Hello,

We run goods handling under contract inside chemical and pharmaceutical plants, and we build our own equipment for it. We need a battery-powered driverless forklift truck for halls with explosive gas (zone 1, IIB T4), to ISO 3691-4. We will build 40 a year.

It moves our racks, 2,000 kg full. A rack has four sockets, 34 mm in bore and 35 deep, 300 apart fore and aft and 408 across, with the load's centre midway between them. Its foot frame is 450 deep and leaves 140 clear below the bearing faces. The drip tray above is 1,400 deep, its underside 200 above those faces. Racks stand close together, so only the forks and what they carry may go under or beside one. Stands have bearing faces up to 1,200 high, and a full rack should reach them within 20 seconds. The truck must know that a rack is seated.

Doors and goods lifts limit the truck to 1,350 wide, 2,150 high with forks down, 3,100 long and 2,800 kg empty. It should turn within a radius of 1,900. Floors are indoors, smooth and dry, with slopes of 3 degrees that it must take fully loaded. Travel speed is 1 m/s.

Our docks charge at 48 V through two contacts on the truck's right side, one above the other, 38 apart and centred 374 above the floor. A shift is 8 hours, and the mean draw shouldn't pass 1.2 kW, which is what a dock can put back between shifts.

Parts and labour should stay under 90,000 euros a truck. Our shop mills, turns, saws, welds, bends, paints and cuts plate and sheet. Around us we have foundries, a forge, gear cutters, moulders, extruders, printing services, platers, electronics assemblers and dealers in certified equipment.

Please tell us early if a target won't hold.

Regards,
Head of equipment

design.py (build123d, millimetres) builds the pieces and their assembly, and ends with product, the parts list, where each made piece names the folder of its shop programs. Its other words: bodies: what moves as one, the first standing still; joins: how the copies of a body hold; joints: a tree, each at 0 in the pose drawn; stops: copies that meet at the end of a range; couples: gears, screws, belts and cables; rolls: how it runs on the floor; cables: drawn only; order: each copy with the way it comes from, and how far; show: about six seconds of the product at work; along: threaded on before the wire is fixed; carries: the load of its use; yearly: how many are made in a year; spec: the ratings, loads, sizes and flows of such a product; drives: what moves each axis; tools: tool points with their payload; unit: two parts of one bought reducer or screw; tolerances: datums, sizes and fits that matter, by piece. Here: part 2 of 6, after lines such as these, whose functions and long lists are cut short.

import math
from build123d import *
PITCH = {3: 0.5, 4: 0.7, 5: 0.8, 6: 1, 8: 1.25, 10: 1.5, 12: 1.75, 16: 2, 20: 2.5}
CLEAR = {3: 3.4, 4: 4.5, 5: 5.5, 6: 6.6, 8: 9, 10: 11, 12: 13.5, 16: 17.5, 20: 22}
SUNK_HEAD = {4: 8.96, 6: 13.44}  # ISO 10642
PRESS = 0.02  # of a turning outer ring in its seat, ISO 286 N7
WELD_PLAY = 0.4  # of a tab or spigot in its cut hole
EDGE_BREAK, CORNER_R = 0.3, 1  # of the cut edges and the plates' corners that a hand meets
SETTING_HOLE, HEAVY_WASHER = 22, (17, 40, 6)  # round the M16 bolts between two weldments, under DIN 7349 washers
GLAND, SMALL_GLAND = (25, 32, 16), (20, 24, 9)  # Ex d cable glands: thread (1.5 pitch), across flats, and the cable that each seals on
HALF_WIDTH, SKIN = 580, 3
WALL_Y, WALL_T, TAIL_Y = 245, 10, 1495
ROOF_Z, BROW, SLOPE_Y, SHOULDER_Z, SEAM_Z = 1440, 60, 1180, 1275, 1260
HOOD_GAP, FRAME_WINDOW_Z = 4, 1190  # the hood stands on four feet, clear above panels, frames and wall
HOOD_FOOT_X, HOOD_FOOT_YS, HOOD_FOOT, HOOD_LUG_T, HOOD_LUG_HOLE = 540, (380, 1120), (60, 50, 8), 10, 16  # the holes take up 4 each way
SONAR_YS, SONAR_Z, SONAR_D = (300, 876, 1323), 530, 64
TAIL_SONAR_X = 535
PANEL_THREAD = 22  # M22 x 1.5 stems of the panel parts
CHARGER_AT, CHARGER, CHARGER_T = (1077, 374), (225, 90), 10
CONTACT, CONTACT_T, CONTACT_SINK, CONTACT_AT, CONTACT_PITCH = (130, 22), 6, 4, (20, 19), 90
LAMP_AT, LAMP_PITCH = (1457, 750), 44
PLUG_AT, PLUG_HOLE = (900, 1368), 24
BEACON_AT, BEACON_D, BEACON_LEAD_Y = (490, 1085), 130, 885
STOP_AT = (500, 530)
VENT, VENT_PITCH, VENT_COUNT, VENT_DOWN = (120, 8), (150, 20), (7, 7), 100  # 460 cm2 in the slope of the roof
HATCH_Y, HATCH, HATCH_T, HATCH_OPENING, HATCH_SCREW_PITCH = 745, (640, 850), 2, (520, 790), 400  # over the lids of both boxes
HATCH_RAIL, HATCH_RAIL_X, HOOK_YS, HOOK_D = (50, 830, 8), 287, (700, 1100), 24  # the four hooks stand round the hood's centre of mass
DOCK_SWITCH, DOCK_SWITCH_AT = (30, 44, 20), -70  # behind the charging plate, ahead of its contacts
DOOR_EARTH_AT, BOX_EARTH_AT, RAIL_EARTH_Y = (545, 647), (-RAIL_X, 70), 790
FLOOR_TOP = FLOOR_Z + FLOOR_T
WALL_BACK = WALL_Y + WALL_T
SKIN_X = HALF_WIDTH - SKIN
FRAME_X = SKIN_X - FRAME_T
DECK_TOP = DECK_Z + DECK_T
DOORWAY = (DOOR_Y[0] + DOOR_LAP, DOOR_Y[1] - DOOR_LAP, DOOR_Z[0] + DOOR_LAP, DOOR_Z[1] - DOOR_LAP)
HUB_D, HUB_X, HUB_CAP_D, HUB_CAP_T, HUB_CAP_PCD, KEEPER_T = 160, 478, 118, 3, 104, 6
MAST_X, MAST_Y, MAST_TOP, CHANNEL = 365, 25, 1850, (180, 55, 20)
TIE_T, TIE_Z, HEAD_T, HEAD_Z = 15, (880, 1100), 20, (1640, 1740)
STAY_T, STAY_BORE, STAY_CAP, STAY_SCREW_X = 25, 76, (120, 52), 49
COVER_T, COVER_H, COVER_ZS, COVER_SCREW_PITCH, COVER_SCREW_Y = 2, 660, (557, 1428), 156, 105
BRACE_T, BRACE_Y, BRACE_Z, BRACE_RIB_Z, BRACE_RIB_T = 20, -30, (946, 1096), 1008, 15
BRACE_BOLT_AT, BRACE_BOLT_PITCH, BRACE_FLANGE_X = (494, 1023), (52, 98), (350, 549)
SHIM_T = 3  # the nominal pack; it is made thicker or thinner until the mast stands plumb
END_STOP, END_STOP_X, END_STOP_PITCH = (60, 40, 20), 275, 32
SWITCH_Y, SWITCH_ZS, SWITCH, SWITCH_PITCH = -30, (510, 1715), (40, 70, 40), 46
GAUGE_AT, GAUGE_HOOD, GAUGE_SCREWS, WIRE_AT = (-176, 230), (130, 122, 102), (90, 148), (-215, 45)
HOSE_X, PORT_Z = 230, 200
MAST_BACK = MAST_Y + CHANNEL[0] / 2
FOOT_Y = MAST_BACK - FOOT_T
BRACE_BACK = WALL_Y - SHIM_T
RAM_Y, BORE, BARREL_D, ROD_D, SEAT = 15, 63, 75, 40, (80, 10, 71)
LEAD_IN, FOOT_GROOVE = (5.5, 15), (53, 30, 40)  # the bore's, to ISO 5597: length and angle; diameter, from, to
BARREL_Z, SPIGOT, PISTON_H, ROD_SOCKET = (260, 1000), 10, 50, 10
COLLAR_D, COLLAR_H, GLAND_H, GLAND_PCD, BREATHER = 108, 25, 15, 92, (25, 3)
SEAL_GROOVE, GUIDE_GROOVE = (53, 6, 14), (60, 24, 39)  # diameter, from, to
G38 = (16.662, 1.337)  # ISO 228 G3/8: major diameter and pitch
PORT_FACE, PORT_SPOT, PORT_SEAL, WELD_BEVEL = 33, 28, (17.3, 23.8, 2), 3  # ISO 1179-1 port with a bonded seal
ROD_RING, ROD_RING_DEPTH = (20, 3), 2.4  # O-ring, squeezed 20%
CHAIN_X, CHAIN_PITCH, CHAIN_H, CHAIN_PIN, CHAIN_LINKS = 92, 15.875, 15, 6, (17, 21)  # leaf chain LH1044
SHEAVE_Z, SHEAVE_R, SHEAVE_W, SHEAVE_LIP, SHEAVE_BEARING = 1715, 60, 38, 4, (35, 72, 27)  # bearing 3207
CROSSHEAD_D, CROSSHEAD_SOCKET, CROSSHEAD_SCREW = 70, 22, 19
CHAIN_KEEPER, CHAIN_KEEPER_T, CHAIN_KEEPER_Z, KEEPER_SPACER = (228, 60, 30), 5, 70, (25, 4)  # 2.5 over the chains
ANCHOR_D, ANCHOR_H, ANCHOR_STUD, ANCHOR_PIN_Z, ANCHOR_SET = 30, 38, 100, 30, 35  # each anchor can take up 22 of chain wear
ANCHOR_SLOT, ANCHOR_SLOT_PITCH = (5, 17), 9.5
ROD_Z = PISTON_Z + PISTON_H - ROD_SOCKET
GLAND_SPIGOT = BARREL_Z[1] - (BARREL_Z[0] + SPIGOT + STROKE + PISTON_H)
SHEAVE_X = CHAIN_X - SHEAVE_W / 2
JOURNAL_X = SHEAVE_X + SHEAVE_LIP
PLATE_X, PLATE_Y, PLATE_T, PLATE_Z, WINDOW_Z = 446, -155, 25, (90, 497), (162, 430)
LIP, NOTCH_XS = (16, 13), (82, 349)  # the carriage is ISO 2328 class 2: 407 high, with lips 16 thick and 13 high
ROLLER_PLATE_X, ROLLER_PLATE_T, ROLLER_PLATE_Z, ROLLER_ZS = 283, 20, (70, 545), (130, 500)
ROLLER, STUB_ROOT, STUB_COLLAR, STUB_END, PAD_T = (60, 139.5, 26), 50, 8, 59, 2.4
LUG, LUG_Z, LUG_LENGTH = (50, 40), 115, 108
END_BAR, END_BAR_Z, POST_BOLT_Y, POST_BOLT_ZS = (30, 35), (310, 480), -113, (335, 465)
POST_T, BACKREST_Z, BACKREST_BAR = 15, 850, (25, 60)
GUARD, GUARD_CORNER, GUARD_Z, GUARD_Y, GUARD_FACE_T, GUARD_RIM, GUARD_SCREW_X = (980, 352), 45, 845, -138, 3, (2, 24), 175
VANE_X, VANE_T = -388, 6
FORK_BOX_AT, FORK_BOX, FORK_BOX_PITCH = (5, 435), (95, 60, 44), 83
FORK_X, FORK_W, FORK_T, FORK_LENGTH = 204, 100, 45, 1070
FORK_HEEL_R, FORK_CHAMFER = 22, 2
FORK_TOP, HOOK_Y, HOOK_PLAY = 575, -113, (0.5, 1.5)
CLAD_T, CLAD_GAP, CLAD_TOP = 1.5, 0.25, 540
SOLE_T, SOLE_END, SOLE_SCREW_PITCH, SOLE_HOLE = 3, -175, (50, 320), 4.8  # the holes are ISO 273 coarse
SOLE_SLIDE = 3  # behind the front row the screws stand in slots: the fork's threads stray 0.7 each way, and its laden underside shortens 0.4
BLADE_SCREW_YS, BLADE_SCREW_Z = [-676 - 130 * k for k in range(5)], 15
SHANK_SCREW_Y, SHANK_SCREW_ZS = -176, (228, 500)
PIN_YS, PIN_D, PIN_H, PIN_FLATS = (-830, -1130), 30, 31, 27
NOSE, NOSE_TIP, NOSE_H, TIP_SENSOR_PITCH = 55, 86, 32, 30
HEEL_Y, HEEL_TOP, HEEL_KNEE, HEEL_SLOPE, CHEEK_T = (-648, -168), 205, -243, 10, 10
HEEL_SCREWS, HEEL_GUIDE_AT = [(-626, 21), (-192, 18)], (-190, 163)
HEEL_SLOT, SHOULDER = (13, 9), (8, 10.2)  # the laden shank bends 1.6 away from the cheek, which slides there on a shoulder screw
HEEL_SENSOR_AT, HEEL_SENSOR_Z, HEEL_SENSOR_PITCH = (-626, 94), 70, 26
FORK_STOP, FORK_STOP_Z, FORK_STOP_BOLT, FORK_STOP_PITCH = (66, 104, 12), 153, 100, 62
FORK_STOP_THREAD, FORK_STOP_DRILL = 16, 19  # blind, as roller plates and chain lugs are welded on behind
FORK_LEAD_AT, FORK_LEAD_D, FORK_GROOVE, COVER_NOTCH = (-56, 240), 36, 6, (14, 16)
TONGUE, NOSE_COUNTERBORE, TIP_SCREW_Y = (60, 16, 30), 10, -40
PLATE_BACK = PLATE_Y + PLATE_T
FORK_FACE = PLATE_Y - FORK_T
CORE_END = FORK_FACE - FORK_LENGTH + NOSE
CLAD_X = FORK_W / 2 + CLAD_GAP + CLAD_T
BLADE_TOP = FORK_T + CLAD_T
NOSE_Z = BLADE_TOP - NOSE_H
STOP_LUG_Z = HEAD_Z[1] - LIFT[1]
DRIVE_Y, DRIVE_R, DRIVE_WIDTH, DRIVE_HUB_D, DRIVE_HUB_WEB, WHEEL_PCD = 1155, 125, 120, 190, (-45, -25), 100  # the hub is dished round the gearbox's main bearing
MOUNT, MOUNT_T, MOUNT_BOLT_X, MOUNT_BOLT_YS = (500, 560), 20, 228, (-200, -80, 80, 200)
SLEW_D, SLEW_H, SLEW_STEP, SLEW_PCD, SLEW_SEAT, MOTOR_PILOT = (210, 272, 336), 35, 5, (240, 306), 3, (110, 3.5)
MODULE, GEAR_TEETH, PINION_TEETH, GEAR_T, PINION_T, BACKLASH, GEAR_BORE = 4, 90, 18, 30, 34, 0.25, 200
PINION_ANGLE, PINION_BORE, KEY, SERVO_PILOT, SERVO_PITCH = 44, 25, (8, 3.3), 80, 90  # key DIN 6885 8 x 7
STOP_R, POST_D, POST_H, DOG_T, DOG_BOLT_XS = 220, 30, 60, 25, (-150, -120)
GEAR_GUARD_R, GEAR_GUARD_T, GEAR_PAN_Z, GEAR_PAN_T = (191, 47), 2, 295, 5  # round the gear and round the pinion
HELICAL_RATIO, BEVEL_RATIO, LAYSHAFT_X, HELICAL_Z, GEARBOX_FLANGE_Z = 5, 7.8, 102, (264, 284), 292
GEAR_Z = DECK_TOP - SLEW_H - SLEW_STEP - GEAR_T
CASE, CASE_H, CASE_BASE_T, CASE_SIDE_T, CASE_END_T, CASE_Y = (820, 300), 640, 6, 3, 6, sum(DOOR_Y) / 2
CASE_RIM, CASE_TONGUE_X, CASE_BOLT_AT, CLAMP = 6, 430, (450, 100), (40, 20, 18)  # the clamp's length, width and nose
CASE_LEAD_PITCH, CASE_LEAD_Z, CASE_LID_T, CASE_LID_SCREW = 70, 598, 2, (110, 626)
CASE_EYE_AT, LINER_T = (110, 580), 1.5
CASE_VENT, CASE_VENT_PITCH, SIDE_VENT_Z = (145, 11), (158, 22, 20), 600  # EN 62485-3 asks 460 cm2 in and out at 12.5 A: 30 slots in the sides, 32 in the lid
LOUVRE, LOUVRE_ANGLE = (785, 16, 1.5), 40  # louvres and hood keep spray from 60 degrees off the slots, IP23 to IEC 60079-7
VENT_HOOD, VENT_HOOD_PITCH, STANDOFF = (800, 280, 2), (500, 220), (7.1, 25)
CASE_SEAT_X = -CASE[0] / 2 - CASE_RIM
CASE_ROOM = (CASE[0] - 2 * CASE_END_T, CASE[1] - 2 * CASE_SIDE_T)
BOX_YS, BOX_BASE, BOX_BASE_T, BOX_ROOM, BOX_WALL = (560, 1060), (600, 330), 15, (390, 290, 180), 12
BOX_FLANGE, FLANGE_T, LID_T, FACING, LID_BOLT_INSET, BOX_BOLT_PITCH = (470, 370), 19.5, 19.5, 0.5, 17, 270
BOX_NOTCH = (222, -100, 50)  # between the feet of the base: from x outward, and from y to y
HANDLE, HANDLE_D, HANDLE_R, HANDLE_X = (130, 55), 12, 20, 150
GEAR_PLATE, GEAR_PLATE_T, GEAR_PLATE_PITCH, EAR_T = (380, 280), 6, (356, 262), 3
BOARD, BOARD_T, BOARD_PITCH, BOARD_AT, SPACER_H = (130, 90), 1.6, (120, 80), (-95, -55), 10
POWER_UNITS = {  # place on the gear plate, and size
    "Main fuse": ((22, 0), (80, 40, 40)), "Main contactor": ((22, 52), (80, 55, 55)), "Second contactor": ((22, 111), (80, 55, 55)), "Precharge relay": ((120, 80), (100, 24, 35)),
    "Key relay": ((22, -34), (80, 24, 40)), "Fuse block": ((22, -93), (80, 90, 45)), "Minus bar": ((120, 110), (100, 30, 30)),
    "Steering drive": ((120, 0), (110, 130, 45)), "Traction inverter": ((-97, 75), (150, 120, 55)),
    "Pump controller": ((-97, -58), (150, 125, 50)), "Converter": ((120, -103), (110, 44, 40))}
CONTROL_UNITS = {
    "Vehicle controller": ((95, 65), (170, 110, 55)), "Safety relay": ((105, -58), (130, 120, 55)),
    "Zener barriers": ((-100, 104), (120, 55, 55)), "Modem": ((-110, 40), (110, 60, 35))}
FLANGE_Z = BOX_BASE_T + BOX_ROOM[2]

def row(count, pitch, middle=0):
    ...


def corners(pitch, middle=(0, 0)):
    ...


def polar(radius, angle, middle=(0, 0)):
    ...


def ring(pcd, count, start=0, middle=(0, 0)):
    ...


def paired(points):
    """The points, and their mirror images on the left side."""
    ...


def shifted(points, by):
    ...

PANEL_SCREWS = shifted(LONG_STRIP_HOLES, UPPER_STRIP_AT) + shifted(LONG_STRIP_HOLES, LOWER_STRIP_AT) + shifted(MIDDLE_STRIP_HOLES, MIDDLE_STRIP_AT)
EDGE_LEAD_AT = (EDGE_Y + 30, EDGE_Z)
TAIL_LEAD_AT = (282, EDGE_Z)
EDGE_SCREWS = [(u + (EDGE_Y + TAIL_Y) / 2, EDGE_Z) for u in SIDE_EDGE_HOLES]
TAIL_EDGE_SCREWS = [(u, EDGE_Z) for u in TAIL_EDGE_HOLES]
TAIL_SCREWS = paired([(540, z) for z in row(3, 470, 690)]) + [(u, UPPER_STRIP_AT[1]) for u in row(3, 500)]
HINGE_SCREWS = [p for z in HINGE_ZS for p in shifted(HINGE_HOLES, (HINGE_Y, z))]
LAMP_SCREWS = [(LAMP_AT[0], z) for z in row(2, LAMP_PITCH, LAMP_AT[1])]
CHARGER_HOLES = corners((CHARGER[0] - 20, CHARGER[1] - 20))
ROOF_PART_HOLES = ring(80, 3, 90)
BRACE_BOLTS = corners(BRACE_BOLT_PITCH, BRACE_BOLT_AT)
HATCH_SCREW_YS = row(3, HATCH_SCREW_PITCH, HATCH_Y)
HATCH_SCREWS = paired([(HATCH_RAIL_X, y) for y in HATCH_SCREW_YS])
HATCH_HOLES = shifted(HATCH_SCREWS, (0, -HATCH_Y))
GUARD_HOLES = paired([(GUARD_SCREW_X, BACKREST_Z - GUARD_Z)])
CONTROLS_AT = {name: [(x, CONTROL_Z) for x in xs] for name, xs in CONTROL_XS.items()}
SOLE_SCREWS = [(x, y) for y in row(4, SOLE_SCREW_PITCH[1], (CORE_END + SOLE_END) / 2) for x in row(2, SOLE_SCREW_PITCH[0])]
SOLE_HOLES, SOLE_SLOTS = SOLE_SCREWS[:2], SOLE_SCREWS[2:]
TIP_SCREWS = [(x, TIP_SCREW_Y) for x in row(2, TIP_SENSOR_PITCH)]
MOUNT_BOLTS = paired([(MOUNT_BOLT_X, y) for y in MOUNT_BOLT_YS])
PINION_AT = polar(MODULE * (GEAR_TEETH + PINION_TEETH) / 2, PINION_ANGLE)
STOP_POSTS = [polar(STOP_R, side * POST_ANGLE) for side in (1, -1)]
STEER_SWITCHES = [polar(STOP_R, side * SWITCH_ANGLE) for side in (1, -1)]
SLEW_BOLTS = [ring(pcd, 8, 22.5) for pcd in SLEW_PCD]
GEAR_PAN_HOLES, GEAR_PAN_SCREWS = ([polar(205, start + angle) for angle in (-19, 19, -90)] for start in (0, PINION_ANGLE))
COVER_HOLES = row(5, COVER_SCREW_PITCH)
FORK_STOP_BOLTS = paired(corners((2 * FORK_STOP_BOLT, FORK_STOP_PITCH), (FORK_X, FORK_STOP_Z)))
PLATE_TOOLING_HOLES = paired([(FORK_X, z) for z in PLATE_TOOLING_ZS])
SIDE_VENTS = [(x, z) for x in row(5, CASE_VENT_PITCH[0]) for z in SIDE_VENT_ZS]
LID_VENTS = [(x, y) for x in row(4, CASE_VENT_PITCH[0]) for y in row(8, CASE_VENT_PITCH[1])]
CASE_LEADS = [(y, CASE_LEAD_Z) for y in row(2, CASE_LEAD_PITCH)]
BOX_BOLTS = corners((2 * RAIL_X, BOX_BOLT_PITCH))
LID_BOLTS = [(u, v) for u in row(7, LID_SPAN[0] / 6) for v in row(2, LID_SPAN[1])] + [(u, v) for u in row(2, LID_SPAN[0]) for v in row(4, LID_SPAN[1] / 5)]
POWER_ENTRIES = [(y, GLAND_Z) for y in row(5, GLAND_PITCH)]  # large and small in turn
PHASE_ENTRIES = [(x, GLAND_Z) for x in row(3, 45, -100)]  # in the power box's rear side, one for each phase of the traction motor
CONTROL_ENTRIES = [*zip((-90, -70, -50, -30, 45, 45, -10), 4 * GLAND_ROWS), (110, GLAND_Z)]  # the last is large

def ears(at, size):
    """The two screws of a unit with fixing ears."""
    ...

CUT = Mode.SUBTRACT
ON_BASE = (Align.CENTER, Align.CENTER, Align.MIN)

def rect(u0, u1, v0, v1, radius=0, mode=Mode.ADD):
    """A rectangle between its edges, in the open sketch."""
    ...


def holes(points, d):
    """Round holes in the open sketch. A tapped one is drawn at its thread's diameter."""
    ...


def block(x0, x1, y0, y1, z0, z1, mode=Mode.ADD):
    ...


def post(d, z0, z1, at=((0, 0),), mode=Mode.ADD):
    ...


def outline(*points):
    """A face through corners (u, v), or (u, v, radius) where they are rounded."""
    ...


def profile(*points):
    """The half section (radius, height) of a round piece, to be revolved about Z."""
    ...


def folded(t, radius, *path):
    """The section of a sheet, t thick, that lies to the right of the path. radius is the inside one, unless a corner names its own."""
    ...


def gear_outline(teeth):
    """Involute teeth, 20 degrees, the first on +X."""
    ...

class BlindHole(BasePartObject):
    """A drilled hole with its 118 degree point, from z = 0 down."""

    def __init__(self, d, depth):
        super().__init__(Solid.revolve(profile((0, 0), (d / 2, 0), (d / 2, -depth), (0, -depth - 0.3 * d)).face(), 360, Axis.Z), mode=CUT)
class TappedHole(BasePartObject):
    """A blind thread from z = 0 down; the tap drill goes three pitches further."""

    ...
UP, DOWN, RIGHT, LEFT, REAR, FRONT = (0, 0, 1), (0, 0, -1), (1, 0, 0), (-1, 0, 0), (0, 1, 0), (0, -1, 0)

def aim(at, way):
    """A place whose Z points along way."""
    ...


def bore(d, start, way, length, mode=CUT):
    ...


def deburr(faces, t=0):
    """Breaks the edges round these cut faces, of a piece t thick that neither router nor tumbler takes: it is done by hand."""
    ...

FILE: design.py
def make_cylinder_stay():
    """Steadies the barrel in a half round, and takes the chains' fixed ends."""
    back, neck = MAST_BACK - TIE_T - RAM_Y, STAY_CAP[0] / 2
    half = [(neck, 0), (neck, 35, 10), (CHAIN_X + 33, 35, 10), (CHAIN_X + 33, back)]
    with BuildPart() as stay:
        with BuildSketch():
            add(outline(*half, *[(-x, *rest) for x, *rest in reversed(half)]))
            holes([(0, 0)], STAY_BORE)
            holes(paired([(CHAIN_X, SHEAVE_R)]), CLEAR[16])
        extrude(amount=STAY_T)
        with Locations(*[aim((x, 0, STAY_T / 2), FRONT) for x in row(2, 2 * STAY_SCREW_X)]):
            TappedHole(10, 22)
    return stay.part


def make_stay_cap():
    """Shuts the stay once the cylinder stands in it, so that the barrel's weld has no hole to pass."""
    width, depth = STAY_CAP
    with BuildPart() as cap:
        with BuildSketch():
            rect(-width / 2, width / 2, -depth, 0)
            holes([(0, 0)], STAY_BORE)
        extrude(amount=STAY_T)
        for x in row(2, 2 * STAY_SCREW_X):
            bore(CLEAR[10], (x, 0, STAY_T / 2), FRONT, depth)
    return cap.part


def make_brace_arm():
    flange_y = BRACE_BACK - BRACE_T
    with BuildPart() as arm:
        extrude(outline((BRACE_Y, BRACE_Z[0] - 18), (flange_y, BRACE_Z[0]), (flange_y, BRACE_Z[1] - 4), (BRACE_Y, BRACE_Z[1] - 4)), BRACE_T)
    return arm.part


def make_brace_rib():
    length = BRACE_BACK - BRACE_T - BRACE_Y
    with BuildPart() as rib:
        extrude(outline((0, 0), (20, 0), (120, length), (0, length)), BRACE_RIB_T)
    return rib.part


def make_brace_flange(t=BRACE_T):
    with BuildPart() as flange:
        with BuildSketch():
            rect(*BRACE_FLANGE_X, *BRACE_Z)
            holes(BRACE_BOLTS, SETTING_HOLE)
        extrude(amount=t)
    return flange.part


def make_brace_shim():
    return make_brace_flange(SHIM_T)


def make_mast_cover(deburred=True):
    out, back = MAST_X + COVER_T, MAST_BACK + 2 * COVER_T - COVER_SCREW_Y
    with BuildPart() as cover:
        extrude(folded(COVER_T, COVER_T, (-out, -12), (-out, back), (out, back), (out, -12)), COVER_H / 2, both=True)
        if deburred:
            deburr([*cover.faces().filter_by(Axis.Z), *cover.faces().filter_by(Axis.Y).group_by(Axis.Y)[0]], COVER_T)
        for z in COVER_HOLES:
            bore(CLEAR[6], (-out, 0, z), RIGHT, 2 * out)
    return cover.part


def make_gauge_hood():
    """The stainless hood over the draw-wire encoder."""
    width, height, depth = GAUGE_HOOD
    edge, t = GAUGE_SCREWS[1] / 2 + 9, 2
    with BuildPart() as hood:
        section = folded(t, t, (-t, -edge), (-t, -height / 2), (-depth, -height / 2), (-depth, height / 2), (-t, height / 2), (-t, edge))
        extrude(Plane.YZ * section, width / 2, both=True)
        for x, z in corners(GAUGE_SCREWS):
            bore(CLEAR[5], (x, 0, z), FRONT, t)
        bore(10, (WIRE_AT[0] - GAUGE_AT[0], WIRE_AT[1] - FOOT_Y, height / 2), DOWN, t)
    return hood.part


# ---------------------------------------------------------------- lift cylinder, sheaves and chain anchors
def make_cylinder_base():
    out, spigot, step = BARREL_D / 2 - 0.2, BORE / 2 - 0.2, BARREL_Z[0] - FLOOR_TOP
    top, port, foot, (d, z0, z1) = step + SPIGOT, PORT_Z - FLOOR_TOP, SEAT[0] / 2 - SEAT[1] - 0.3, FOOT_GROOVE
    with BuildPart() as base:
        revolve(profile((0, 0), (foot - 1, 0), (foot, 1), (foot, z0), (d / 2, z0), (d / 2, z1), (foot, z1), (foot, SEAT[2] + 1), (out, SEAT[2] + 1),
                        (out, step - WELD_BEVEL), (out - WELD_BEVEL, step), (spigot, step), (spigot, top - 1), (spigot - 1, top), (0, top)), Axis.Z)
        with Locations((0, 0, top)):
            BlindHole(10, top - port + 8)
        bore(PORT_SPOT, (PORT_FACE, 0, port), RIGHT, out)  # G3/8 port, with a flat for its seal
        with Locations(aim((PORT_FACE, 0, port), RIGHT)):
            BlindHole(15.25, 20)
        bore(G38[0], (PORT_FACE, 0, port), LEFT, 16)
        bore(8, (PORT_FACE, 0, port), LEFT, PORT_FACE - 2.4)
    return base.part


def make_barrel():
    """Honed cylinder tube; the cone at its mouth leads the piston's seal in."""
    length, (deep, angle) = BARREL_Z[1] - BARREL_Z[0], LEAD_IN
    mouth = BORE / 2 + deep * math.tan(math.radians(angle))
    with BuildPart() as barrel:
        revolve(profile((BORE / 2, 0), (BARREL_D / 2, 0), (BARREL_D / 2, length), (mouth, length), (BORE / 2, length - deep)), Axis.Z)
    return barrel.part


def make_barrel_collar():
    with BuildPart() as collar:
        post(COLLAR_D, 0, COLLAR_H)
        post(BARREL_D + WELD_PLAY, 0, COLLAR_H, mode=CUT)
        post(8, 0, COLLAR_H, ring(GLAND_PCD, 4, 45), CUT)
    return collar.part


def make_rod_guide():
    rod, spigot = ROD_D / 2 + 0.05, BORE / 2 - 0.15
    with BuildPart() as guide:
        revolve(profile((rod + 1, -GLAND_SPIGOT), (spigot - 1, -GLAND_SPIGOT), (spigot, 1 - GLAND_SPIGOT), (spigot, 0), (COLLAR_D / 2, 0), (COLLAR_D / 2, GLAND_H),
                        (24.5, GLAND_H), (24, GLAND_H - 0.5), (24, GLAND_H - 7), (rod, GLAND_H - 7), (rod, 1 - GLAND_SPIGOT)), Axis.Z)
        post(CLEAR[8], 0, GLAND_H, ring(GLAND_PCD, 4, 45), CUT)
        with Locations(aim((0, BREATHER[0], -GLAND_SPIGOT), DOWN)):  # the rod side breathes through these two
            BlindHole(6, GLAND_SPIGOT + BREATHER[1] + 2.5)
        with Locations(aim((0, COLLAR_D / 2, BREATHER[1]), REAR)):
            BlindHole(4, COLLAR_D / 2 - BREATHER[0])
    return guide.part


def make_piston():
    """An O-ring under the rod's end shuts the way that the screw's hole would leave to the oil."""
    out, socket, floor, recess = BORE / 2 - 0.25, ROD_D / 2 + 0.05, PISTON_H - ROD_SOCKET, ROD_RING[0] / 2 + ROD_RING[1]
    grooves = [p for d, z0, z1 in (SEAL_GROOVE, GUIDE_GROOVE) for p in ((out, z0), (d / 2, z0), (d / 2, z1), (out, z1))]
    with BuildPart() as piston:
        revolve(profile((13, 0), (out - 1, 0), (out, 1), *grooves, (out, PISTON_H - 1), (out - 1, PISTON_H), (socket + 1, PISTON_H), (socket, PISTON_H - 1),
                        (socket, floor), (recess, floor), (recess, floor - ROD_RING_DEPTH), (CLEAR[16] / 2, floor - ROD_RING_DEPTH), (CLEAR[16] / 2, 17), (13, 17)), Axis.Z)
    return piston.part


def make_piston_rod():
    length = SHEAVE_Z - CROSSHEAD_SOCKET - ROD_Z
    with BuildPart() as rod:
        post(ROD_D, 0, length)
        chamfer(rod.edges().filter_by(GeomType.CIRCLE), 1)
        with Locations(aim((0, 0, 0), DOWN), aim((0, 0, length), UP)):
            TappedHole(16, 32)
    return rod.part


def make_crosshead():
    """Its axis is Z; the rod enters from -Y."""
    journal, groove = SHEAVE_BEARING[0] / 2, JOURNAL_X + SHEAVE_BEARING[2]
    body, end = SHEAVE_X - 5, groove + 7
    half = [(CROSSHEAD_D / 2, body - 1), (CROSSHEAD_D / 2 - 1, body), (22, body), (22, JOURNAL_X), (journal, JOURNAL_X), (journal, groove),
            (16.5, groove), (16.5, groove + 1.85), (journal, groove + 1.85), (journal, end - 1), (journal - 1, end), (0, end)]  # groove for DIN 471 35
    with BuildPart() as crosshead:
        revolve(profile(*half, *[(r, -z) for r, z in reversed(half)]), Axis.Z)
        bore(ROD_D + 0.1, (0, -CROSSHEAD_SOCKET, 0), FRONT, CROSSHEAD_D)
        bore(26, (0, CROSSHEAD_SCREW, 0), REAR, CROSSHEAD_D)
        bore(CLEAR[16], (0, -CROSSHEAD_D, 0), REAR, 2 * CROSSHEAD_D)
    return crosshead.part


def make_sheave():
    seat, tread, groove = (SHEAVE_BEARING[1] - PRESS) / 2, SHEAVE_R - CHAIN_H / 2, SHEAVE_LIP + SHEAVE_BEARING[2]
    rim = tread + 9
    with BuildPart() as sheave:
        revolve(profile((seat - 4, 0), (rim, 0), (rim, 6), (tread, 6), (tread, SHEAVE_W - 6), (rim, SHEAVE_W - 6), (rim, SHEAVE_W), (seat + 1, SHEAVE_W), (seat, SHEAVE_W - 1),
                        (seat, groove + 2.65), (37.5, groove + 2.65), (37.5, groove), (seat, groove), (seat, SHEAVE_LIP), (seat - 4, SHEAVE_LIP)), Axis.Z)  # groove for DIN 472 72
    return sheave.part


def make_chain_keeper():
    """Lies over both sheaves, so that a slack chain can't climb a flange."""
    width, depth, drop = CHAIN_KEEPER
    with BuildPart() as keeper:
        extrude(Plane.XZ * folded(CHAIN_KEEPER_T, CHAIN_KEEPER_T, (width / 2, -drop), (width / 2, 0), (-width / 2, 0), (-width / 2, -drop)), depth / 2, both=True)
        post(CLEAR[16], 0, CHAIN_KEEPER_T, mode=CUT)
    return keeper.part


def make_keeper_spacer():
    d, wall = KEEPER_SPACER
    return make_ring(d - 2 * wall, d, CHAIN_KEEPER_Z - CROSSHEAD_SCREW)


ANCHOR_PROFILE = [(0, -ANCHOR_STUD), (6.5, -ANCHOR_STUD), (8, 1.5 - ANCHOR_STUD), (8, -5), (6.5, -5), (6.5, 0), (ANCHOR_D / 2, 0), (ANCHOR_D / 2, ANCHOR_H - 1), (ANCHOR_D / 2 - 1, ANCHOR_H), (0, ANCHOR_H)]


def make_chain_anchor():
    """Its three fingers lace with the chain's end link, so that the pin is sheared in four places."""
    head = ANCHOR_D / 2
    with BuildPart() as anchor:
        revolve(profile(*ANCHOR_PROFILE), Axis.Z)
        for x in row(2, ANCHOR_SLOT_PITCH):
            block(x - ANCHOR_SLOT[0] / 2, x + ANCHOR_SLOT[0] / 2, -head, head, ANCHOR_H - ANCHOR_SLOT[1], ANCHOR_H, CUT)
        bore(CHAIN_PIN, (-head, 0, ANCHOR_PIN_Z), RIGHT, ANCHOR_D)
    return anchor.part


# ---------------------------------------------------------------- carriage
def make_carriage_plate():
    """Its back lies on z = 0, and is rebated along both edges to leave the lips that the forks hook on."""
    (low, top), (lip, lip_h) = PLATE_Z, LIP
    with BuildPart() as plate:
        with BuildSketch() as blank:
            rect(-PLATE_X, PLATE_X, low, top)
            for x0, x1 in ((-415, -325), (-85, 85), (325, 415)):
                rect(x0, x1, *WINDOW_Z, 6, CUT)
            with Locations(*paired([(x, top) for x in NOTCH_XS])):
                RectangleRounded(lip, 2 * lip_h - 2, 4, mode=CUT)
            bottom, *_, crest = blank.vertices().group_by(Axis.Y)
            fillet(bottom + crest, CORNER_R)
            holes(PLATE_TOOLING_HOLES, CLEAR[6])
            holes(shifted(paired([(FORK_X, 0)]), FORK_LEAD_AT), FORK_LEAD_D)
        extrude(amount=PLATE_T)
        for z0, z1 in ((low, low + lip_h), (top - lip_h, top)):
            block(-PLATE_X, PLATE_X, z0, z1, 0, PLATE_T - lip, CUT)
        with Locations(*[(x, z, PLATE_T) for x, z in FORK_STOP_BOLTS]):
            BlindHole(12 - PITCH[12], FORK_STOP_DRILL)
            Hole(12 / 2, FORK_STOP_THREAD)
    return plate.part


def make_roller_plate(deburred=True):
    """Notched at the front, so that the fork hooks slide past; the step at the back meets the end stop."""
    (low, high), notch = ROLLER_PLATE_Z, HOOK_Y + 5
    under, over = PLATE_Z[0] + LIP[1] + 5, PLATE_Z[1] - LIP[1] - 5
    lug, back = MAST_BACK - HEAD_T - 7, MAST_BACK - END_STOP[1] - 3
    with BuildPart() as plate:
        with BuildSketch():
            add(outline((PLATE_BACK, under), (notch, under, 8), (notch, low, CORNER_R), (lug, low, CORNER_R), (lug, STOP_LUG_Z, CORNER_R), (back, STOP_LUG_Z),
                        (back, high, 10), (notch, high, CORNER_R), (notch, over, 8), (PLATE_BACK, over)))
            holes([(MAST_Y, z) for z in ROLLER_ZS], STUB_ROOT + WELD_PLAY)
            holes([(y, FORK_BOX_AT[1]) for y in row(2, FORK_BOX_PITCH, FORK_BOX_AT[0])], 5)
        extrude(amount=ROLLER_PLATE_T)
        if deburred:
            deburr(plate.faces().filter_by(Axis.Z))
    return plate.part


def make_roller_stub():
    root, seat, shoulder = STUB_ROOT / 2, ROLLER[0] / 2, ROLLER_PLATE_T + STUB_COLLAR
    groove = shoulder + ROLLER[2]
    with BuildPart() as stub:
        revolve(profile((0, 0), (root - 1, 0), (root, 1), (root, ROLLER_PLATE_T), (36, ROLLER_PLATE_T), (36, shoulder), (seat, shoulder), (seat, groove), (28.5, groove), (28.5, groove + 2.15),
                        (seat, groove + 2.15), (seat, STUB_END - 0.5), (seat - 0.5, STUB_END), (13, STUB_END), (12.5, STUB_END - 0.5), (12.5, STUB_END - 10), (0, STUB_END - 10)), Axis.Z)  # groove for DIN 471 60
    return stub.part


def make_thrust_pad():
    """Faced to suit the welded mast, if that sets less than 0.3 of play a side."""
    with BuildPart() as pad:
        revolve(profile((0, -8), (12, -8), (12.52, -7), (12.52, 0), (24, 0), (24, PAD_T - 1), (23, PAD_T), (0, PAD_T)), Axis.Z)
    return pad.part


def make_chain_lug():
    with BuildPart() as lug:
        Box(LUG[0], LUG_LENGTH, LUG[1], align=(Align.CENTER, Align.MIN, Align.MIN))
        post(CLEAR[16], 0, LUG[1], [(0, RAM_Y - SHEAVE_R - PLATE_BACK)], CUT)
    return lug.part


def make_end_bar():
    with BuildPart() as bar:
        block(-END_BAR[0] / 2, END_BAR[0] / 2, 0, END_BAR[1], *END_BAR_Z)
        for z in POST_BOLT_ZS:
            bore(12, (-END_BAR[0] / 2, POST_BOLT_Y - PLATE_BACK, z), RIGHT, END_BAR[0])
    return bar.part


def make_switch_vane():
    tip, top = SWITCH_Y - SWITCH[0] / 2 - 8, END_BAR_Z[1]
    with BuildPart() as vane:
        extrude(outline((PLATE_BACK, top - 50), (tip - 30, top - 50), (tip - 30, top - 105), (tip, top - 80), (tip, top), (PLATE_BACK, top)), VANE_T)
    return vane.part


def make_wire_tab():
    with BuildPart() as tab:
        with BuildSketch():
            add(outline((-ROLLER_PLATE_X - WIRE_AT[0], -15), (14, -15, 8), (14, 15, 8), (-ROLLER_PLATE_X - WIRE_AT[0], 15)))
            holes([(0, 0)], 6.5)
        extrude(amount=VANE_T)
    return tab.part


def make_backrest_post():
    front, back = POST_BOLT_Y - 22, POST_BOLT_Y + 18
    step, seat, top = GUARD_Z - GUARD[1] / 2 - 4, GUARD_Y + BACKREST_BAR[0], GUARD_Z + GUARD[1] / 2 - 30
    with BuildPart() as upright:
        with BuildSketch():
            add(outline((front, END_BAR_Z[0]), (back, END_BAR_Z[0]), (back, step - 65), (seat + 38, step - 5), (seat + 38, top, 15), (seat, top), (seat, step), (front, step)))
            holes([(POST_BOLT_Y, z) for z in POST_BOLT_ZS], CLEAR[12])
        extrude(amount=POST_T)
    return upright.part


def make_backrest_bar():
    with BuildPart() as bar:
        Box(2 * (PLATE_X + POST_T), *BACKREST_BAR, align=(Align.CENTER, Align.MIN, Align.CENTER))
        with Locations(*[aim((x, 0, 0), FRONT) for x in row(2, 2 * GUARD_SCREW_X)]):
            TappedHole(5, 10)
    return bar.part


def make_guard_face():
    with BuildPart() as face:
        with BuildSketch():
            RectangleRounded(*GUARD, GUARD_CORNER)
            holes(GUARD_HOLES, CLEAR[5])
        extrude(amount=GUARD_FACE_T)
    return face.part


def make_guard_rim(deburred=True):
    """One half of the rim, from the middle of the top round to the middle of the bottom."""
    (t, depth), x, z = GUARD_RIM, GUARD[0] / 2, GUARD[1] / 2
    with BuildPart() as rim:
        extrude(folded(t, GUARD_CORNER - t, (0.25, z), (x, z), (x, -z), (0.25, -z)), depth / 2, both=True)
        if deburred:
            deburr(rim.faces().filter_by(Axis.Z), t)
    return rim.part


# ---------------------------------------------------------------- forks
FORK_THREADS = [  # size, mouths, the way out of them, and depth; a fork is drawn in y and z
    *[(size, [(y, z, side * FORK_W / 2) for y, z in points], (0, 0, side), depth) for side in (1, -1) for size, points, depth in (
        (5, [(y, BLADE_SCREW_Z) for y in BLADE_SCREW_YS] + [(SHANK_SCREW_Y, z) for z in SHANK_SCREW_ZS], 10), (6, [*HEEL_SCREWS, HEEL_GUIDE_AT], 12))],
    (12, [(y, FORK_T, 0) for y in PIN_YS], REAR, 20), (4, [(y, 0, x) for x, y in SOLE_SCREWS], FRONT, 9), (8, [(CORE_END - TONGUE[2], NOSE_Z + NOSE_H / 2, 0)], LEFT, 18)]


def make_fork():
    """Forged and tempered; its maker mills the sides, the tongue and the lead's groove, which follows the edge that the load presses together."""
    (low, top), hook, finger, groove = PLATE_Z, PLATE_Y + LIP[0] + HOOK_PLAY[0], LIP[1] - 1, FORK_GROOVE
    under, heel, lead_top = low - HOOK_PLAY[1], PLATE_Y - SOLE_END, FORK_LEAD_AT[1] + 10
    with BuildPart() as fork:
        extrude(outline((CORE_END, 0), (PLATE_Y, 0, heel), (PLATE_Y, under - 30), (HOOK_Y, under - 30, 10), (HOOK_Y, under + finger), (hook, under + finger), (hook, under),
                        (PLATE_Y, under), (PLATE_Y, top), (hook, top), (hook, top - finger), (HOOK_Y, top - finger), (HOOK_Y, FORK_TOP, 25), (FORK_FACE, FORK_TOP),
                        (FORK_FACE, FORK_T, FORK_HEEL_R), (CORE_END, FORK_T)), FORK_W / 2, both=True)
        load_side = fork.edges().filter_by(Plane.XY).filter_by(lambda edge: edge.center().X < FORK_FACE + 1 and edge.center().Y > FORK_T - 1)
        chamfer(load_side, FORK_CHAMFER)  # clears the bends of the cladding
        with BuildSketch(Plane.XY.offset(-FORK_W / 2)):
            add(outline((CORE_END, 0), (PLATE_Y, 0, heel), (PLATE_Y, lead_top), (PLATE_Y - groove, lead_top), (PLATE_Y - groove, groove, heel - groove), (CORE_END, groove)))
        extrude(amount=groove, mode=CUT)
        with BuildSketch(Plane((CORE_END, NOSE_Z + NOSE_H / 2, 0), x_dir=UP, z_dir=LEFT)):
            SlotOverall(*TONGUE[:2])
        extrude(amount=TONGUE[2])
        chamfer(fork.edges().group_by(Axis.X)[0], 1)
        for size, mouths, way, depth in FORK_THREADS:
            with Locations(*[aim(mouth, way) for mouth in mouths]):
                TappedHole(size, depth)
    return fork.part

def make_fork_sole():
    """Stainless under the whole blade, so that no bare steel drags on a rack or the floor; it shuts the lead's groove. Drawn underside up."""
    with BuildPart() as sole:
        with BuildSketch():
            rect(-CLAD_X, CLAD_X, CORE_END, SOLE_END, 3)
            with Locations(*SOLE_SLOTS):
                SlotCenterToCenter(SOLE_SLIDE, SOLE_HOLE, rotation=90, mode=CUT)
        extrude(amount=SOLE_T)
        with Locations(*[(x, y, SOLE_T) for x, y in SOLE_HOLES]):
            CounterSinkHole(SOLE_HOLE / 2, SUNK_HEAD[4] / 2, counter_sink_angle=90)
        slot_rims = sole.faces().sort_by(Axis.Z)[-1].edges().filter_by(lambda edge: min(math.dist(tuple(edge.center())[:2], at) for at in SOLE_SLOTS) < SOLE_HOLE)
        chamfer(slot_rims, (SUNK_HEAD[4] - SOLE_HOLE) / 2)
    return sole.part


def make_blade_cladding(deburred=True):
    with BuildPart() as cladding:
        section = folded(CLAD_T, CLAD_T, (-CLAD_X, 0), (-CLAD_X, BLADE_TOP), (CLAD_X, BLADE_TOP), (CLAD_X, 0))
        extrude(Plane.XZ.offset(1 - HEEL_Y[0]) * section, HEEL_Y[0] - 1.5 - CORE_END)
        if deburred:
            deburr([*cladding.faces().filter_by(Axis.Y), *cladding.faces().filter_by(Axis.Z).group_by(Axis.Z)[0]], CLAD_T)
        for y in BLADE_SCREW_YS:
            bore(CLEAR[5], (-CLAD_X, y, BLADE_SCREW_Z), RIGHT, 2 * CLAD_X)
        post(PIN_D + 2, FORK_T, BLADE_TOP, [(0, y) for y in PIN_YS], CUT)
    return cladding.part


def make_shank_cladding(deburred=True):
    front, back = FORK_FACE - CLAD_T, PLATE_Y - 3
    with BuildPart() as cladding:
        section = folded(CLAD_T, CLAD_T, (CLAD_X, back), (CLAD_X, front), (-CLAD_X, front), (-CLAD_X, back))
        extrude(Plane.XY.offset(HEEL_TOP + 1) * section, CLAD_TOP - HEEL_TOP - 1)
        if deburred:
            deburr([*cladding.faces().filter_by(Axis.Z), *cladding.faces().filter_by(Axis.Y).group_by(Axis.Y)[-1]], CLAD_T)
        for z in SHANK_SCREW_ZS:
            bore(CLEAR[5], (-CLAD_X, SHANK_SCREW_Y, z), RIGHT, 2 * CLAD_X)
    return cladding.part


def make_fork_nose():
    """Its pocket sits on the fork's tongue, which takes the load; the screw only keeps it on."""
    width, height, length = TONGUE
    with BuildPart() as nose:
        extrude(outline((CLAD_X, 0), (-CLAD_X, 0), (-NOSE_TIP / 2, -NOSE, 6), (NOSE_TIP / 2, -NOSE, 6)), NOSE_H)
        with BuildSketch(Plane.XZ):
            with Locations((0, NOSE_H / 2)):
                SlotOverall(width + 0.2, height + 0.2)
        extrude(amount=length + 0.5, mode=CUT)
        bore(CLEAR[8], (0, 0, NOSE_H / 2), FRONT, NOSE)
        bore(14, (0, -NOSE, NOSE_H / 2), REAR, NOSE_COUNTERBORE)
        with Locations(*[aim((x, y, 0), DOWN) for x, y in TIP_SCREWS]):
            TappedHole(4, 9)
    return nose.part


def make_locating_pin():
    r = PIN_D / 2
    with BuildPart() as pin:
        revolve(profile((0, -17), (4.8, -17), (6, -15.8), (6, -4), (4.7, -4), (4.7, 0), (r, 0), (r, PIN_H - 13), (4, PIN_H), (0, PIN_H)), Axis.Z)
        for side in (1, -1):
            block(side * PIN_FLATS / 2, side * r, -r, r, 4, PIN_H, CUT)
    return pin.part


def heel_line(y):
    return (y, HEEL_TOP - (HEEL_KNEE - y) * math.tan(math.radians(HEEL_SLOPE)))


def make_heel_cheek():
    front, back = HEEL_Y
    with BuildPart() as cheek:
        with BuildSketch():
            add(outline((front, 0), (back, 0, 10), (back, HEEL_TOP, 5), (HEEL_KNEE, HEEL_TOP), (*heel_line(front), 32)))
            holes(HEEL_SCREWS + [HEEL_SENSOR_AT], CLEAR[6])
            with Locations(HEEL_GUIDE_AT):
                SlotOverall(*HEEL_SLOT, mode=CUT)
        extrude(amount=CHEEK_T)
    return cheek.part


def make_heel_cover(deburred=True):
    """Welded to the right cheek only, so that both cheeks draw tight on the fork; the heel sensor's lead leaves by its notch."""
    end, (wide, long) = FORK_FACE - CLAD_T - 0.5, COVER_NOTCH
    with BuildPart() as cover:
        extrude(Plane.XY.offset(0.5 - FORK_W / 2) * folded(2, 2, heel_line(HEEL_SENSOR_AT[0] + 26), (HEEL_KNEE, HEEL_TOP), (end, HEEL_TOP)), FORK_W - 0.5)
        if deburred:
            deburr(cover.faces().filter_by(Axis.Z), 2)
        block(end - long, end, HEEL_TOP - 2, HEEL_TOP, -FORK_W / 2, wide - FORK_W / 2, CUT)
    return cover.part


def make_heel_bracket():
    side, top = FORK_W / 2, HEEL_SENSOR_AT[1] + 16
    with BuildPart() as bracket:
        with BuildSketch():
            rect(-side, side, FORK_T, top)
            rect(-27, 27, HEEL_SENSOR_Z, top, mode=CUT)
            rect(-27, 27, FORK_T, HEEL_SENSOR_Z - 12, mode=CUT)
        extrude(amount=10, both=True)
        with Locations(aim((side, HEEL_SENSOR_AT[1], 0), RIGHT), aim((-side, HEEL_SENSOR_AT[1], 0), LEFT)):
            TappedHole(6, 12)
        for x in row(2, HEEL_SENSOR_PITCH):
            bore(CLEAR[5], (x, FORK_T, 0), REAR, HEEL_SENSOR_Z - FORK_T)
    return bracket.part


def make_fork_stop():
    """Keeps a fork from sliding along the carriage; its origin lies between its two screws, and the fork at -x."""
    width, height, t = FORK_STOP
    edge = FORK_W / 2 + 0.5 - FORK_STOP_BOLT
    with BuildPart() as stop:
        with BuildSketch():
            rect(edge, edge + width, -height / 2, height / 2, 5)
            holes([(0, z) for z in row(2, FORK_STOP_PITCH)], CLEAR[12])
        extrude(amount=t)
    return stop.part


# ---------------------------------------------------------------- steering drive
def make_mounting_plate():
    """The slewing bearing's seat and the servo's pilot are milled in one set-up, and fix the centres of the steering gears."""
    with BuildPart() as plate:
        with BuildSketch():
            RectangleRounded(*MOUNT, 20)
            holes([(0, 0)], SLEW_D[0])
            holes(SLEW_BOLTS[0], CLEAR[10])
            holes(MOUNT_BOLTS, CLEAR[16])
            holes([PINION_AT], SERVO_PILOT + 0.05)
            holes(corners((SERVO_PITCH, SERVO_PITCH), PINION_AT), 8)
            holes(STOP_POSTS, CLEAR[12])
            holes(STEER_SWITCHES, 18)  # M18 x 1
            holes(GEAR_PAN_SCREWS, CLEAR[5])
        extrude(amount=MOUNT_T)
        post(SLEW_D[1] + 0.05, 0, SLEW_SEAT, mode=CUT)
    return plate.part


GEAR_SPIGOT = [(GEAR_BORE / 2, GEAR_T), (SLEW_D[1] / 2 + 0.07, GEAR_T), (SLEW_D[1] / 2 + 0.07, GEAR_T + SLEW_SEAT - 0.5),
               (SLEW_D[1] / 2 - 0.43, GEAR_T + SLEW_SEAT), (GEAR_BORE / 2, GEAR_T + SLEW_SEAT)]


def make_steering_gear():
    """Its spigot centres it in the slewing bearing's outer ring, and its bore centres the gearbox."""
    with BuildPart() as gear:
        extrude(gear_outline(GEAR_TEETH), GEAR_T)
        revolve(profile(*GEAR_SPIGOT), Axis.Z)
        post(GEAR_BORE + 0.1, 0, GEAR_T + SLEW_SEAT, mode=CUT)
        post(CLEAR[10], 0, GEAR_T, SLEW_BOLTS[1], CUT)
    return gear.part


def make_steering_pinion():
    with BuildPart() as pinion:
        extrude(gear_outline(PINION_TEETH), PINION_T)
        post(PINION_BORE + 0.04, 0, PINION_T, mode=CUT)
        block(0, PINION_BORE / 2 + KEY[1], -KEY[0] / 2, KEY[0] / 2, 0, PINION_T, CUT)
    return pinion.part


def make_pinion_keeper():
    with BuildPart() as keeper:
        with BuildSketch():
            Circle(19)
            holes([(0, 0)], CLEAR[8])
        extrude(amount=KEEPER_T)
    return keeper.part


def guard_tangent():
    """Where the straight of the gear guard leaves the gear's circle, and its way toward the pinion, which lies on +X."""
    big, small = GEAR_GUARD_R
    angle = math.degrees(math.acos((big - small) / math.hypot(*PINION_AT)))
    return polar(big, angle), polar(1, angle - 90)


def make_gear_guard():
    """One half of the wall round gear and pinion."""
    (big, small), t, ((x, y), (u, v)) = GEAR_GUARD_R, GEAR_GUARD_T, guard_tangent()
    back, nose = -big - 2, math.hypot(*PINION_AT) + small - 2
    path = [(back, 0.25), (back, y + v / u * (back - x), big - t), (nose, y + v / u * (nose - x), small - t), (nose, 0.25)]
    with BuildPart() as guard:
        extrude(folded(t, t, *path), (DECK_TOP - GEAR_PAN_Z - GEAR_PAN_T) / 2, both=True)
    return guard.part


def make_gear_pan():
    (big, small), reach = GEAR_GUARD_R, math.hypot(*PINION_AT)
    (x, y), (u, v) = guard_tangent()
    back, nose = -big - 2, reach + small - 2
    half = [(back, y + v / u * (back - x), big), (nose, y + v / u * (nose - x), small)]
    with BuildPart() as pan:
        with BuildSketch():
            add(outline(*half, *[(x, -y, r) for x, y, r in reversed(half)]))
            with Locations(GEAR_PAN_HOLES[2]):
                SlotCenterPoint((0, 15), (0, 0), 24)
            holes([(0, 0)], SLEW_D[2] + 4)
            holes(GEAR_PAN_HOLES, 5)
        extrude(amount=GEAR_PAN_T)
    return pan.part


def make_stop_post():
    r = POST_D / 2
    with BuildPart() as stop:
        revolve(profile((0, -POST_H), (r - 1, -POST_H), (r, 1 - POST_H), (r, 0), (0, 0)), Axis.Z)
        TappedHole(12, 24)
    return stop.part


def make_stop_dog():
    """Drawn in x and z: its foot is bolted under the gearbox flange, and its nose rises outside the gear."""
    out, inner, top = -STOP_R - 20, -STOP_R + 20, GEAR_Z + GEAR_T
    low = GEARBOX_FLANGE_Z - 25
    with BuildPart() as dog:
        extrude(outline((out, low, 15), (DOG_BOLT_XS[1] + 15, low), (DOG_BOLT_XS[1] + 15, GEARBOX_FLANGE_Z), (inner, GEARBOX_FLANGE_Z, 8), (inner, top), (out, top)), DOG_T / 2, both=True)
        for x in DOG_BOLT_XS:
            bore(CLEAR[10], (x, low, 0), REAR, GEARBOX_FLANGE_Z - low)
    return dog.part


def make_drive_hub():
    rim, half, well, (bolts, seat) = DRIVE_HUB_D / 2, DRIVE_WIDTH / 2, 75, DRIVE_HUB_WEB
    with BuildPart() as hub:
        revolve(profile((well, -half), (rim - 1, -half), (rim, 1 - half), (rim, half - 1), (rim - 1, half), (well, half), (well, seat), (26, seat),
                        (25.05, seat - 1), (25.05, bolts), (well, bolts)), Axis.Z)
        post(CLEAR[12], bolts, seat, ring(WHEEL_PCD, 6), CUT)
    return hub.part


# ---------------------------------------------------------------- battery case and flameproof boxes
def make_case_base():
    with BuildPart() as base:
        with BuildSketch():
            rect(CASE_SEAT_X, CASE_TONGUE_X, -CASE[1] / 2 - CASE_RIM, CASE[1] / 2 + CASE_RIM, 6)
        extrude(amount=CASE_BASE_T)
    return base.part


def make_case_side():
    with BuildPart() as side:
        with BuildSketch():
            rect(CASE_END_T - CASE[0] / 2, CASE[0] / 2 - CASE_END_T, 0, CASE_H)
            with Locations(*SIDE_VENTS):
                SlotOverall(*CASE_VENT, mode=CUT)  # the air comes in level with the cells' lids
        extrude(amount=CASE_SIDE_T)
    return side.part


def make_case_end(leads=False):
    with BuildPart() as end:
        with BuildSketch():
            rect(-CASE[1] / 2, CASE[1] / 2, 0, CASE_H)
            holes(paired([CASE_LID_SCREW]), 5)
            holes(paired([CASE_EYE_AT]), 12)  # for the eye bolts that draw the battery out
            if leads:
                holes(CASE_LEADS, GLAND[0])
        extrude(amount=CASE_END_T)
    return end.part


def make_case_lead_end():
    return make_case_end(leads=True)


def make_case_lid():
    out, top, low = CASE[0] / 2 + CASE_LID_T, CASE_H + 2 * CASE_LID_T, CASE_LID_SCREW[1] - 10
    with BuildPart() as lid:
        extrude(Plane.XZ * folded(CASE_LID_T, CASE_LID_T, (-out, low), (-out, top), (out, top), (out, low)), CASE[1] / 2 + 2, both=True)
        for y, z in paired([CASE_LID_SCREW]):
            bore(CLEAR[5], (-out, y, z), RIGHT, 2 * out)
        with BuildSketch(Plane.XY.offset(top)):  # vents for the hydrogen
            with Locations(*LID_VENTS):
                SlotOverall(*CASE_VENT)
            with Locations(*corners(VENT_HOOD_PITCH)):
                Circle(STANDOFF[0] / 2)
        extrude(amount=-CASE_LID_T, mode=CUT)
    return lid.part


def make_louvre():
    """Welded along its upper edge, which lies on the X axis."""
    with BuildPart() as louvre:
        Box(*LOUVRE, align=(Align.CENTER, Align.MAX, Align.MIN))
    return louvre.part


def make_vent_hood():
    with BuildPart() as hood:
        with BuildSketch():
            RectangleRounded(*VENT_HOOD[:2], 10)
            holes(corners(VENT_HOOD_PITCH), CLEAR[5])
        extrude(amount=VENT_HOOD[2])
    return hood.part


def make_floor_liner(vents=()):
    """The liners insulate the whole inside of the case from the cells."""
    with BuildPart() as liner:
        with BuildSketch():
            Rectangle(CASE_ROOM[0] - 1, CASE_ROOM[1] - 1)
            if vents:
                with Locations(*vents):
                    SlotOverall(*CASE_VENT, mode=CUT)
        extrude(amount=LINER_T)
    return liner.part


def make_lid_liner():
    return make_floor_liner(LID_VENTS)


def make_side_liner():
    half = CASE_ROOM[0] / 2 - 0.5
    with BuildPart() as liner:
        with BuildSketch():
            rect(-half, half, LINER_T, CASE_H)
            with Locations(*SIDE_VENTS):
                SlotOverall(*CASE_VENT, mode=CUT)
        extrude(amount=LINER_T)
    return liner.part


def make_end_liner(leads=False):
    half = CASE_ROOM[1] / 2 - LINER_T - 0.5
    with BuildPart() as liner:
        with BuildSketch():
            rect(-half, half, LINER_T, CASE_H)
            holes(paired([CASE_LID_SCREW]), 7)
            if leads:
                holes(CASE_LEADS, GLAND[0] + 2)
        extrude(amount=LINER_T)
    return liner.part


def make_lead_end_liner():
    return make_end_liner(leads=True)


def make_box_base():
    with BuildPart() as base:
        with BuildSketch():
            RectangleRounded(*BOX_BASE, 10)
            for side in (1, -1):
                rect(side * BOX_NOTCH[0], side * BOX_BASE[0], *BOX_NOTCH[1:], 20, CUT)
            holes(BOX_BOLTS, CLEAR[12])
            holes([BOX_EARTH_AT], 6)
        extrude(amount=BOX_BASE_T)
        with Locations(*[(x, y, BOX_BASE_T) for x, y in corners(GEAR_PLATE_PITCH)]):
            TappedHole(5, 7.5)
    return base.part


def make_box_side(entries=()):
    with BuildPart() as side:
        with BuildSketch():
            rect(-BOX_ROOM[0] / 2, BOX_ROOM[0] / 2, BOX_BASE_T, FLANGE_Z)
            if entries:
                holes(entries, GLAND[0])
        extrude(amount=BOX_WALL)
    return side.part


def make_gland_side():
    return make_box_side(PHASE_ENTRIES)


def make_box_end(large=POWER_ENTRIES[::2], small=POWER_ENTRIES[1::2]):
    half = BOX_ROOM[1] / 2 + BOX_WALL
    with BuildPart() as end:
        with BuildSketch():
            rect(-half, half, BOX_BASE_T, FLANGE_Z)
            holes(large, GLAND[0])
            holes(small, SMALL_GLAND[0])
        extrude(amount=BOX_WALL)
    return end.part


def make_control_box_end():
    return make_box_end(CONTROL_ENTRIES[-1:], CONTROL_ENTRIES[:-1])


def make_box_flange():
    with BuildPart() as flange:
        with BuildSketch():
            RectangleRounded(*BOX_FLANGE, 14)
            RectangleRounded(*BOX_ROOM[:2], 6, mode=CUT)
            holes(LID_BOLTS, 10)
        extrude(amount=FLANGE_T)
    return flange.part


def make_box_lid():
    """Its faced side is the top here, and goes down onto the flange."""
    with BuildPart() as lid:
        with BuildSketch():
            RectangleRounded(*BOX_FLANGE, 14)
            holes(LID_BOLTS, CLEAR[10])
        extrude(amount=LID_T)
    return lid.part


def make_lid_handle():
    span, height = HANDLE
    with BuildPart() as handle:
        with BuildLine(Plane.YZ):
            FilletPolyline((-span / 2, 0), (-span / 2, height), (span / 2, height), (span / 2, 0), radius=HANDLE_R)
        with BuildSketch():
            with Locations((0, -span / 2)):
                Circle(HANDLE_D / 2)
        sweep()
    return handle.part


def make_gear_plate(units=POWER_UNITS, spacers=()):
    with BuildPart() as plate:
        with BuildSketch():
            RectangleRounded(*GEAR_PLATE, 8)
            holes(corners(GEAR_PLATE_PITCH), CLEAR[5])
            holes([p for unit in units.values() for p in ears(*unit)], 5)
            if spacers:
                holes(spacers, 3)
        extrude(amount=GEAR_PLATE_T)
    return plate.part


def make_control_plate():
    return make_gear_plate(CONTROL_UNITS, corners(BOARD_PITCH, BOARD_AT))


def make_io_board():
    with BuildPart() as board:
        with BuildSketch():
            Rectangle(*BOARD)
            holes(corners(BOARD_PITCH), 3.2)
        extrude(amount=BOARD_T)
    return board.part


# ---------------------------------------------------------------- covers
def make_side_panel(door=True):
    with BuildPart() as panel:
        with BuildSketch():
            rect(WALL_BACK + 0.5, TAIL_Y, FLOOR_TOP, SEAM_Z - HOOD_GAP)
            holes(PANEL_SCREWS + EDGE_SCREWS, CLEAR[6])
            holes([(y, SONAR_Z) for y in SONAR_YS], PANEL_THREAD + 0.5)
            holes(LAMP_SCREWS, CLEAR[4])
            holes([LAMP_AT, EDGE_LEAD_AT], 16)
            if door:
                rect(*DOORWAY, 20, CUT)
                holes(HINGE_SCREWS + shifted(CHARGER_HOLES, CHARGER_AT), CLEAR[6])
                with Locations(CHARGER_AT):  # for the contacts' nuts, and for the field of the dock's magnet
                    rect(DOCK_SWITCH_AT - DOCK_SWITCH[0] / 2, CONTACT_AT[0] + CONTACT_PITCH / 2 + 17, -CONTACT_AT[1] - 15, CONTACT_AT[1] + 15, 10, CUT)
        extrude(amount=SKIN)
    return panel.part


def make_left_panel():
    return make_side_panel(door=False)


def make_tail_panel():
    with BuildPart() as panel:
        with BuildSketch():
            rect(0.5 - SKIN_X, SKIN_X - 0.5, FLOOR_TOP, SEAM_Z - HOOD_GAP)
            holes(TAIL_SCREWS + TAIL_EDGE_SCREWS, CLEAR[6])
            holes([TAIL_LEAD_AT], 16)
            holes(paired([(TAIL_SONAR_X, SONAR_Z)]) + sum(CONTROLS_AT.values(), []), PANEL_THREAD + 0.5)
        extrude(amount=SKIN)
    return panel.part


ROOF_LINE = [(WALL_Y, ROOF_Z - BROW + 2.2), (WALL_Y + BROW - 2.2, ROOF_Z), (SLOPE_Y, ROOF_Z), (TAIL_Y, SHOULDER_Z), (TAIL_Y, SEAM_Z)]


def make_roof():
    with BuildPart() as roof:
        extrude(Plane.YZ * folded(SKIN, SKIN, *ROOF_LINE), SKIN_X, both=True)
        for d, points in ((CLEAR[6], shifted(ROOF_PART_HOLES, BEACON_AT) + HATCH_SCREWS), (HOOK_D, paired([(HATCH_RAIL_X, y) for y in HOOK_YS])),
                          (PANEL_THREAD + 0.5, paired([STOP_AT])), (14, [(BEACON_AT[0], BEACON_LEAD_Y)])):
            post(d, ROOF_Z - SKIN, ROOF_Z, points, CUT)
        with BuildSketch(Plane.XY.offset(ROOF_Z)):
            with Locations((0, HATCH_Y)):
                RectangleRounded(*HATCH_OPENING, 20)
        extrude(amount=-SKIN, mode=CUT)
        slope = Plane((0, SLOPE_Y, ROOF_Z), x_dir=RIGHT, z_dir=(0, ROOF_Z - SHOULDER_Z, TAIL_Y - SLOPE_Y))
        with BuildSketch(slope):  # heat and the battery's hydrogen leave at the top
            with Locations((0, VENT_DOWN)):
                with GridLocations(*VENT_PITCH, *VENT_COUNT):
                    SlotOverall(*VENT)
        extrude(amount=-SKIN, mode=CUT)
    return roof.part


def make_hatch_rail():
    """Stiffens the roof beside the hatch. With the hatch off, its two large holes take the hooks of a four-leg sling, so that the hood hangs level."""
    with BuildPart() as rail:
        Box(*HATCH_RAIL, align=ON_BASE)
        post(6, 0, HATCH_RAIL[2], [(0, y - HATCH_Y) for y in HATCH_SCREW_YS], CUT)
        post(HOOK_D, 0, HATCH_RAIL[2], [(0, y - HATCH_Y) for y in HOOK_YS], CUT)
    return rail.part


def make_hatch():
    with BuildPart() as hatch:
        with BuildSketch():
            RectangleRounded(*HATCH, 20)
            holes(HATCH_HOLES, CLEAR[6])
        extrude(amount=HATCH_T)
    return hatch.part


def make_hood_cheek():
    brow, *bends, tail = ROOF_LINE
    behind_wall, over_wall = WALL_BACK + HOOD_GAP / 2, ROOF_Z - BROW
    with BuildPart() as cheek:
        with BuildSketch():
            add(outline(brow, *[(*p, 2 * SKIN) for p in bends], tail, (behind_wall, tail[1]), (behind_wall, over_wall), (WALL_Y, over_wall)))
            holes([PLUG_AT], PLUG_HOLE)  # a spare cable entry
        extrude(amount=SKIN)
    return cheek.part


def make_hood_foot():
    """Welded inside a cheek; its origin lies under its thread."""
    length, width, t = HOOD_FOOT
    with BuildPart() as foot:
        block(SKIN_X - HOOD_FOOT_X - length, SKIN_X - HOOD_FOOT_X, -width / 2, width / 2, 0, t)
        post(8, 0, t, mode=CUT)
    return foot.part


def make_hood_lug():
    """Welded inside a side frame, it carries a foot of the hood."""
    length, width, _ = HOOD_FOOT
    with BuildPart() as lug:
        block(SKIN_X - HOOD_FOOT_X - length, FRAME_X - HOOD_FOOT_X, -width / 2, width / 2, -HOOD_LUG_T, 0)
        post(HOOD_LUG_HOLE, -HOOD_LUG_T, 0, mode=CUT)
    return lug.part
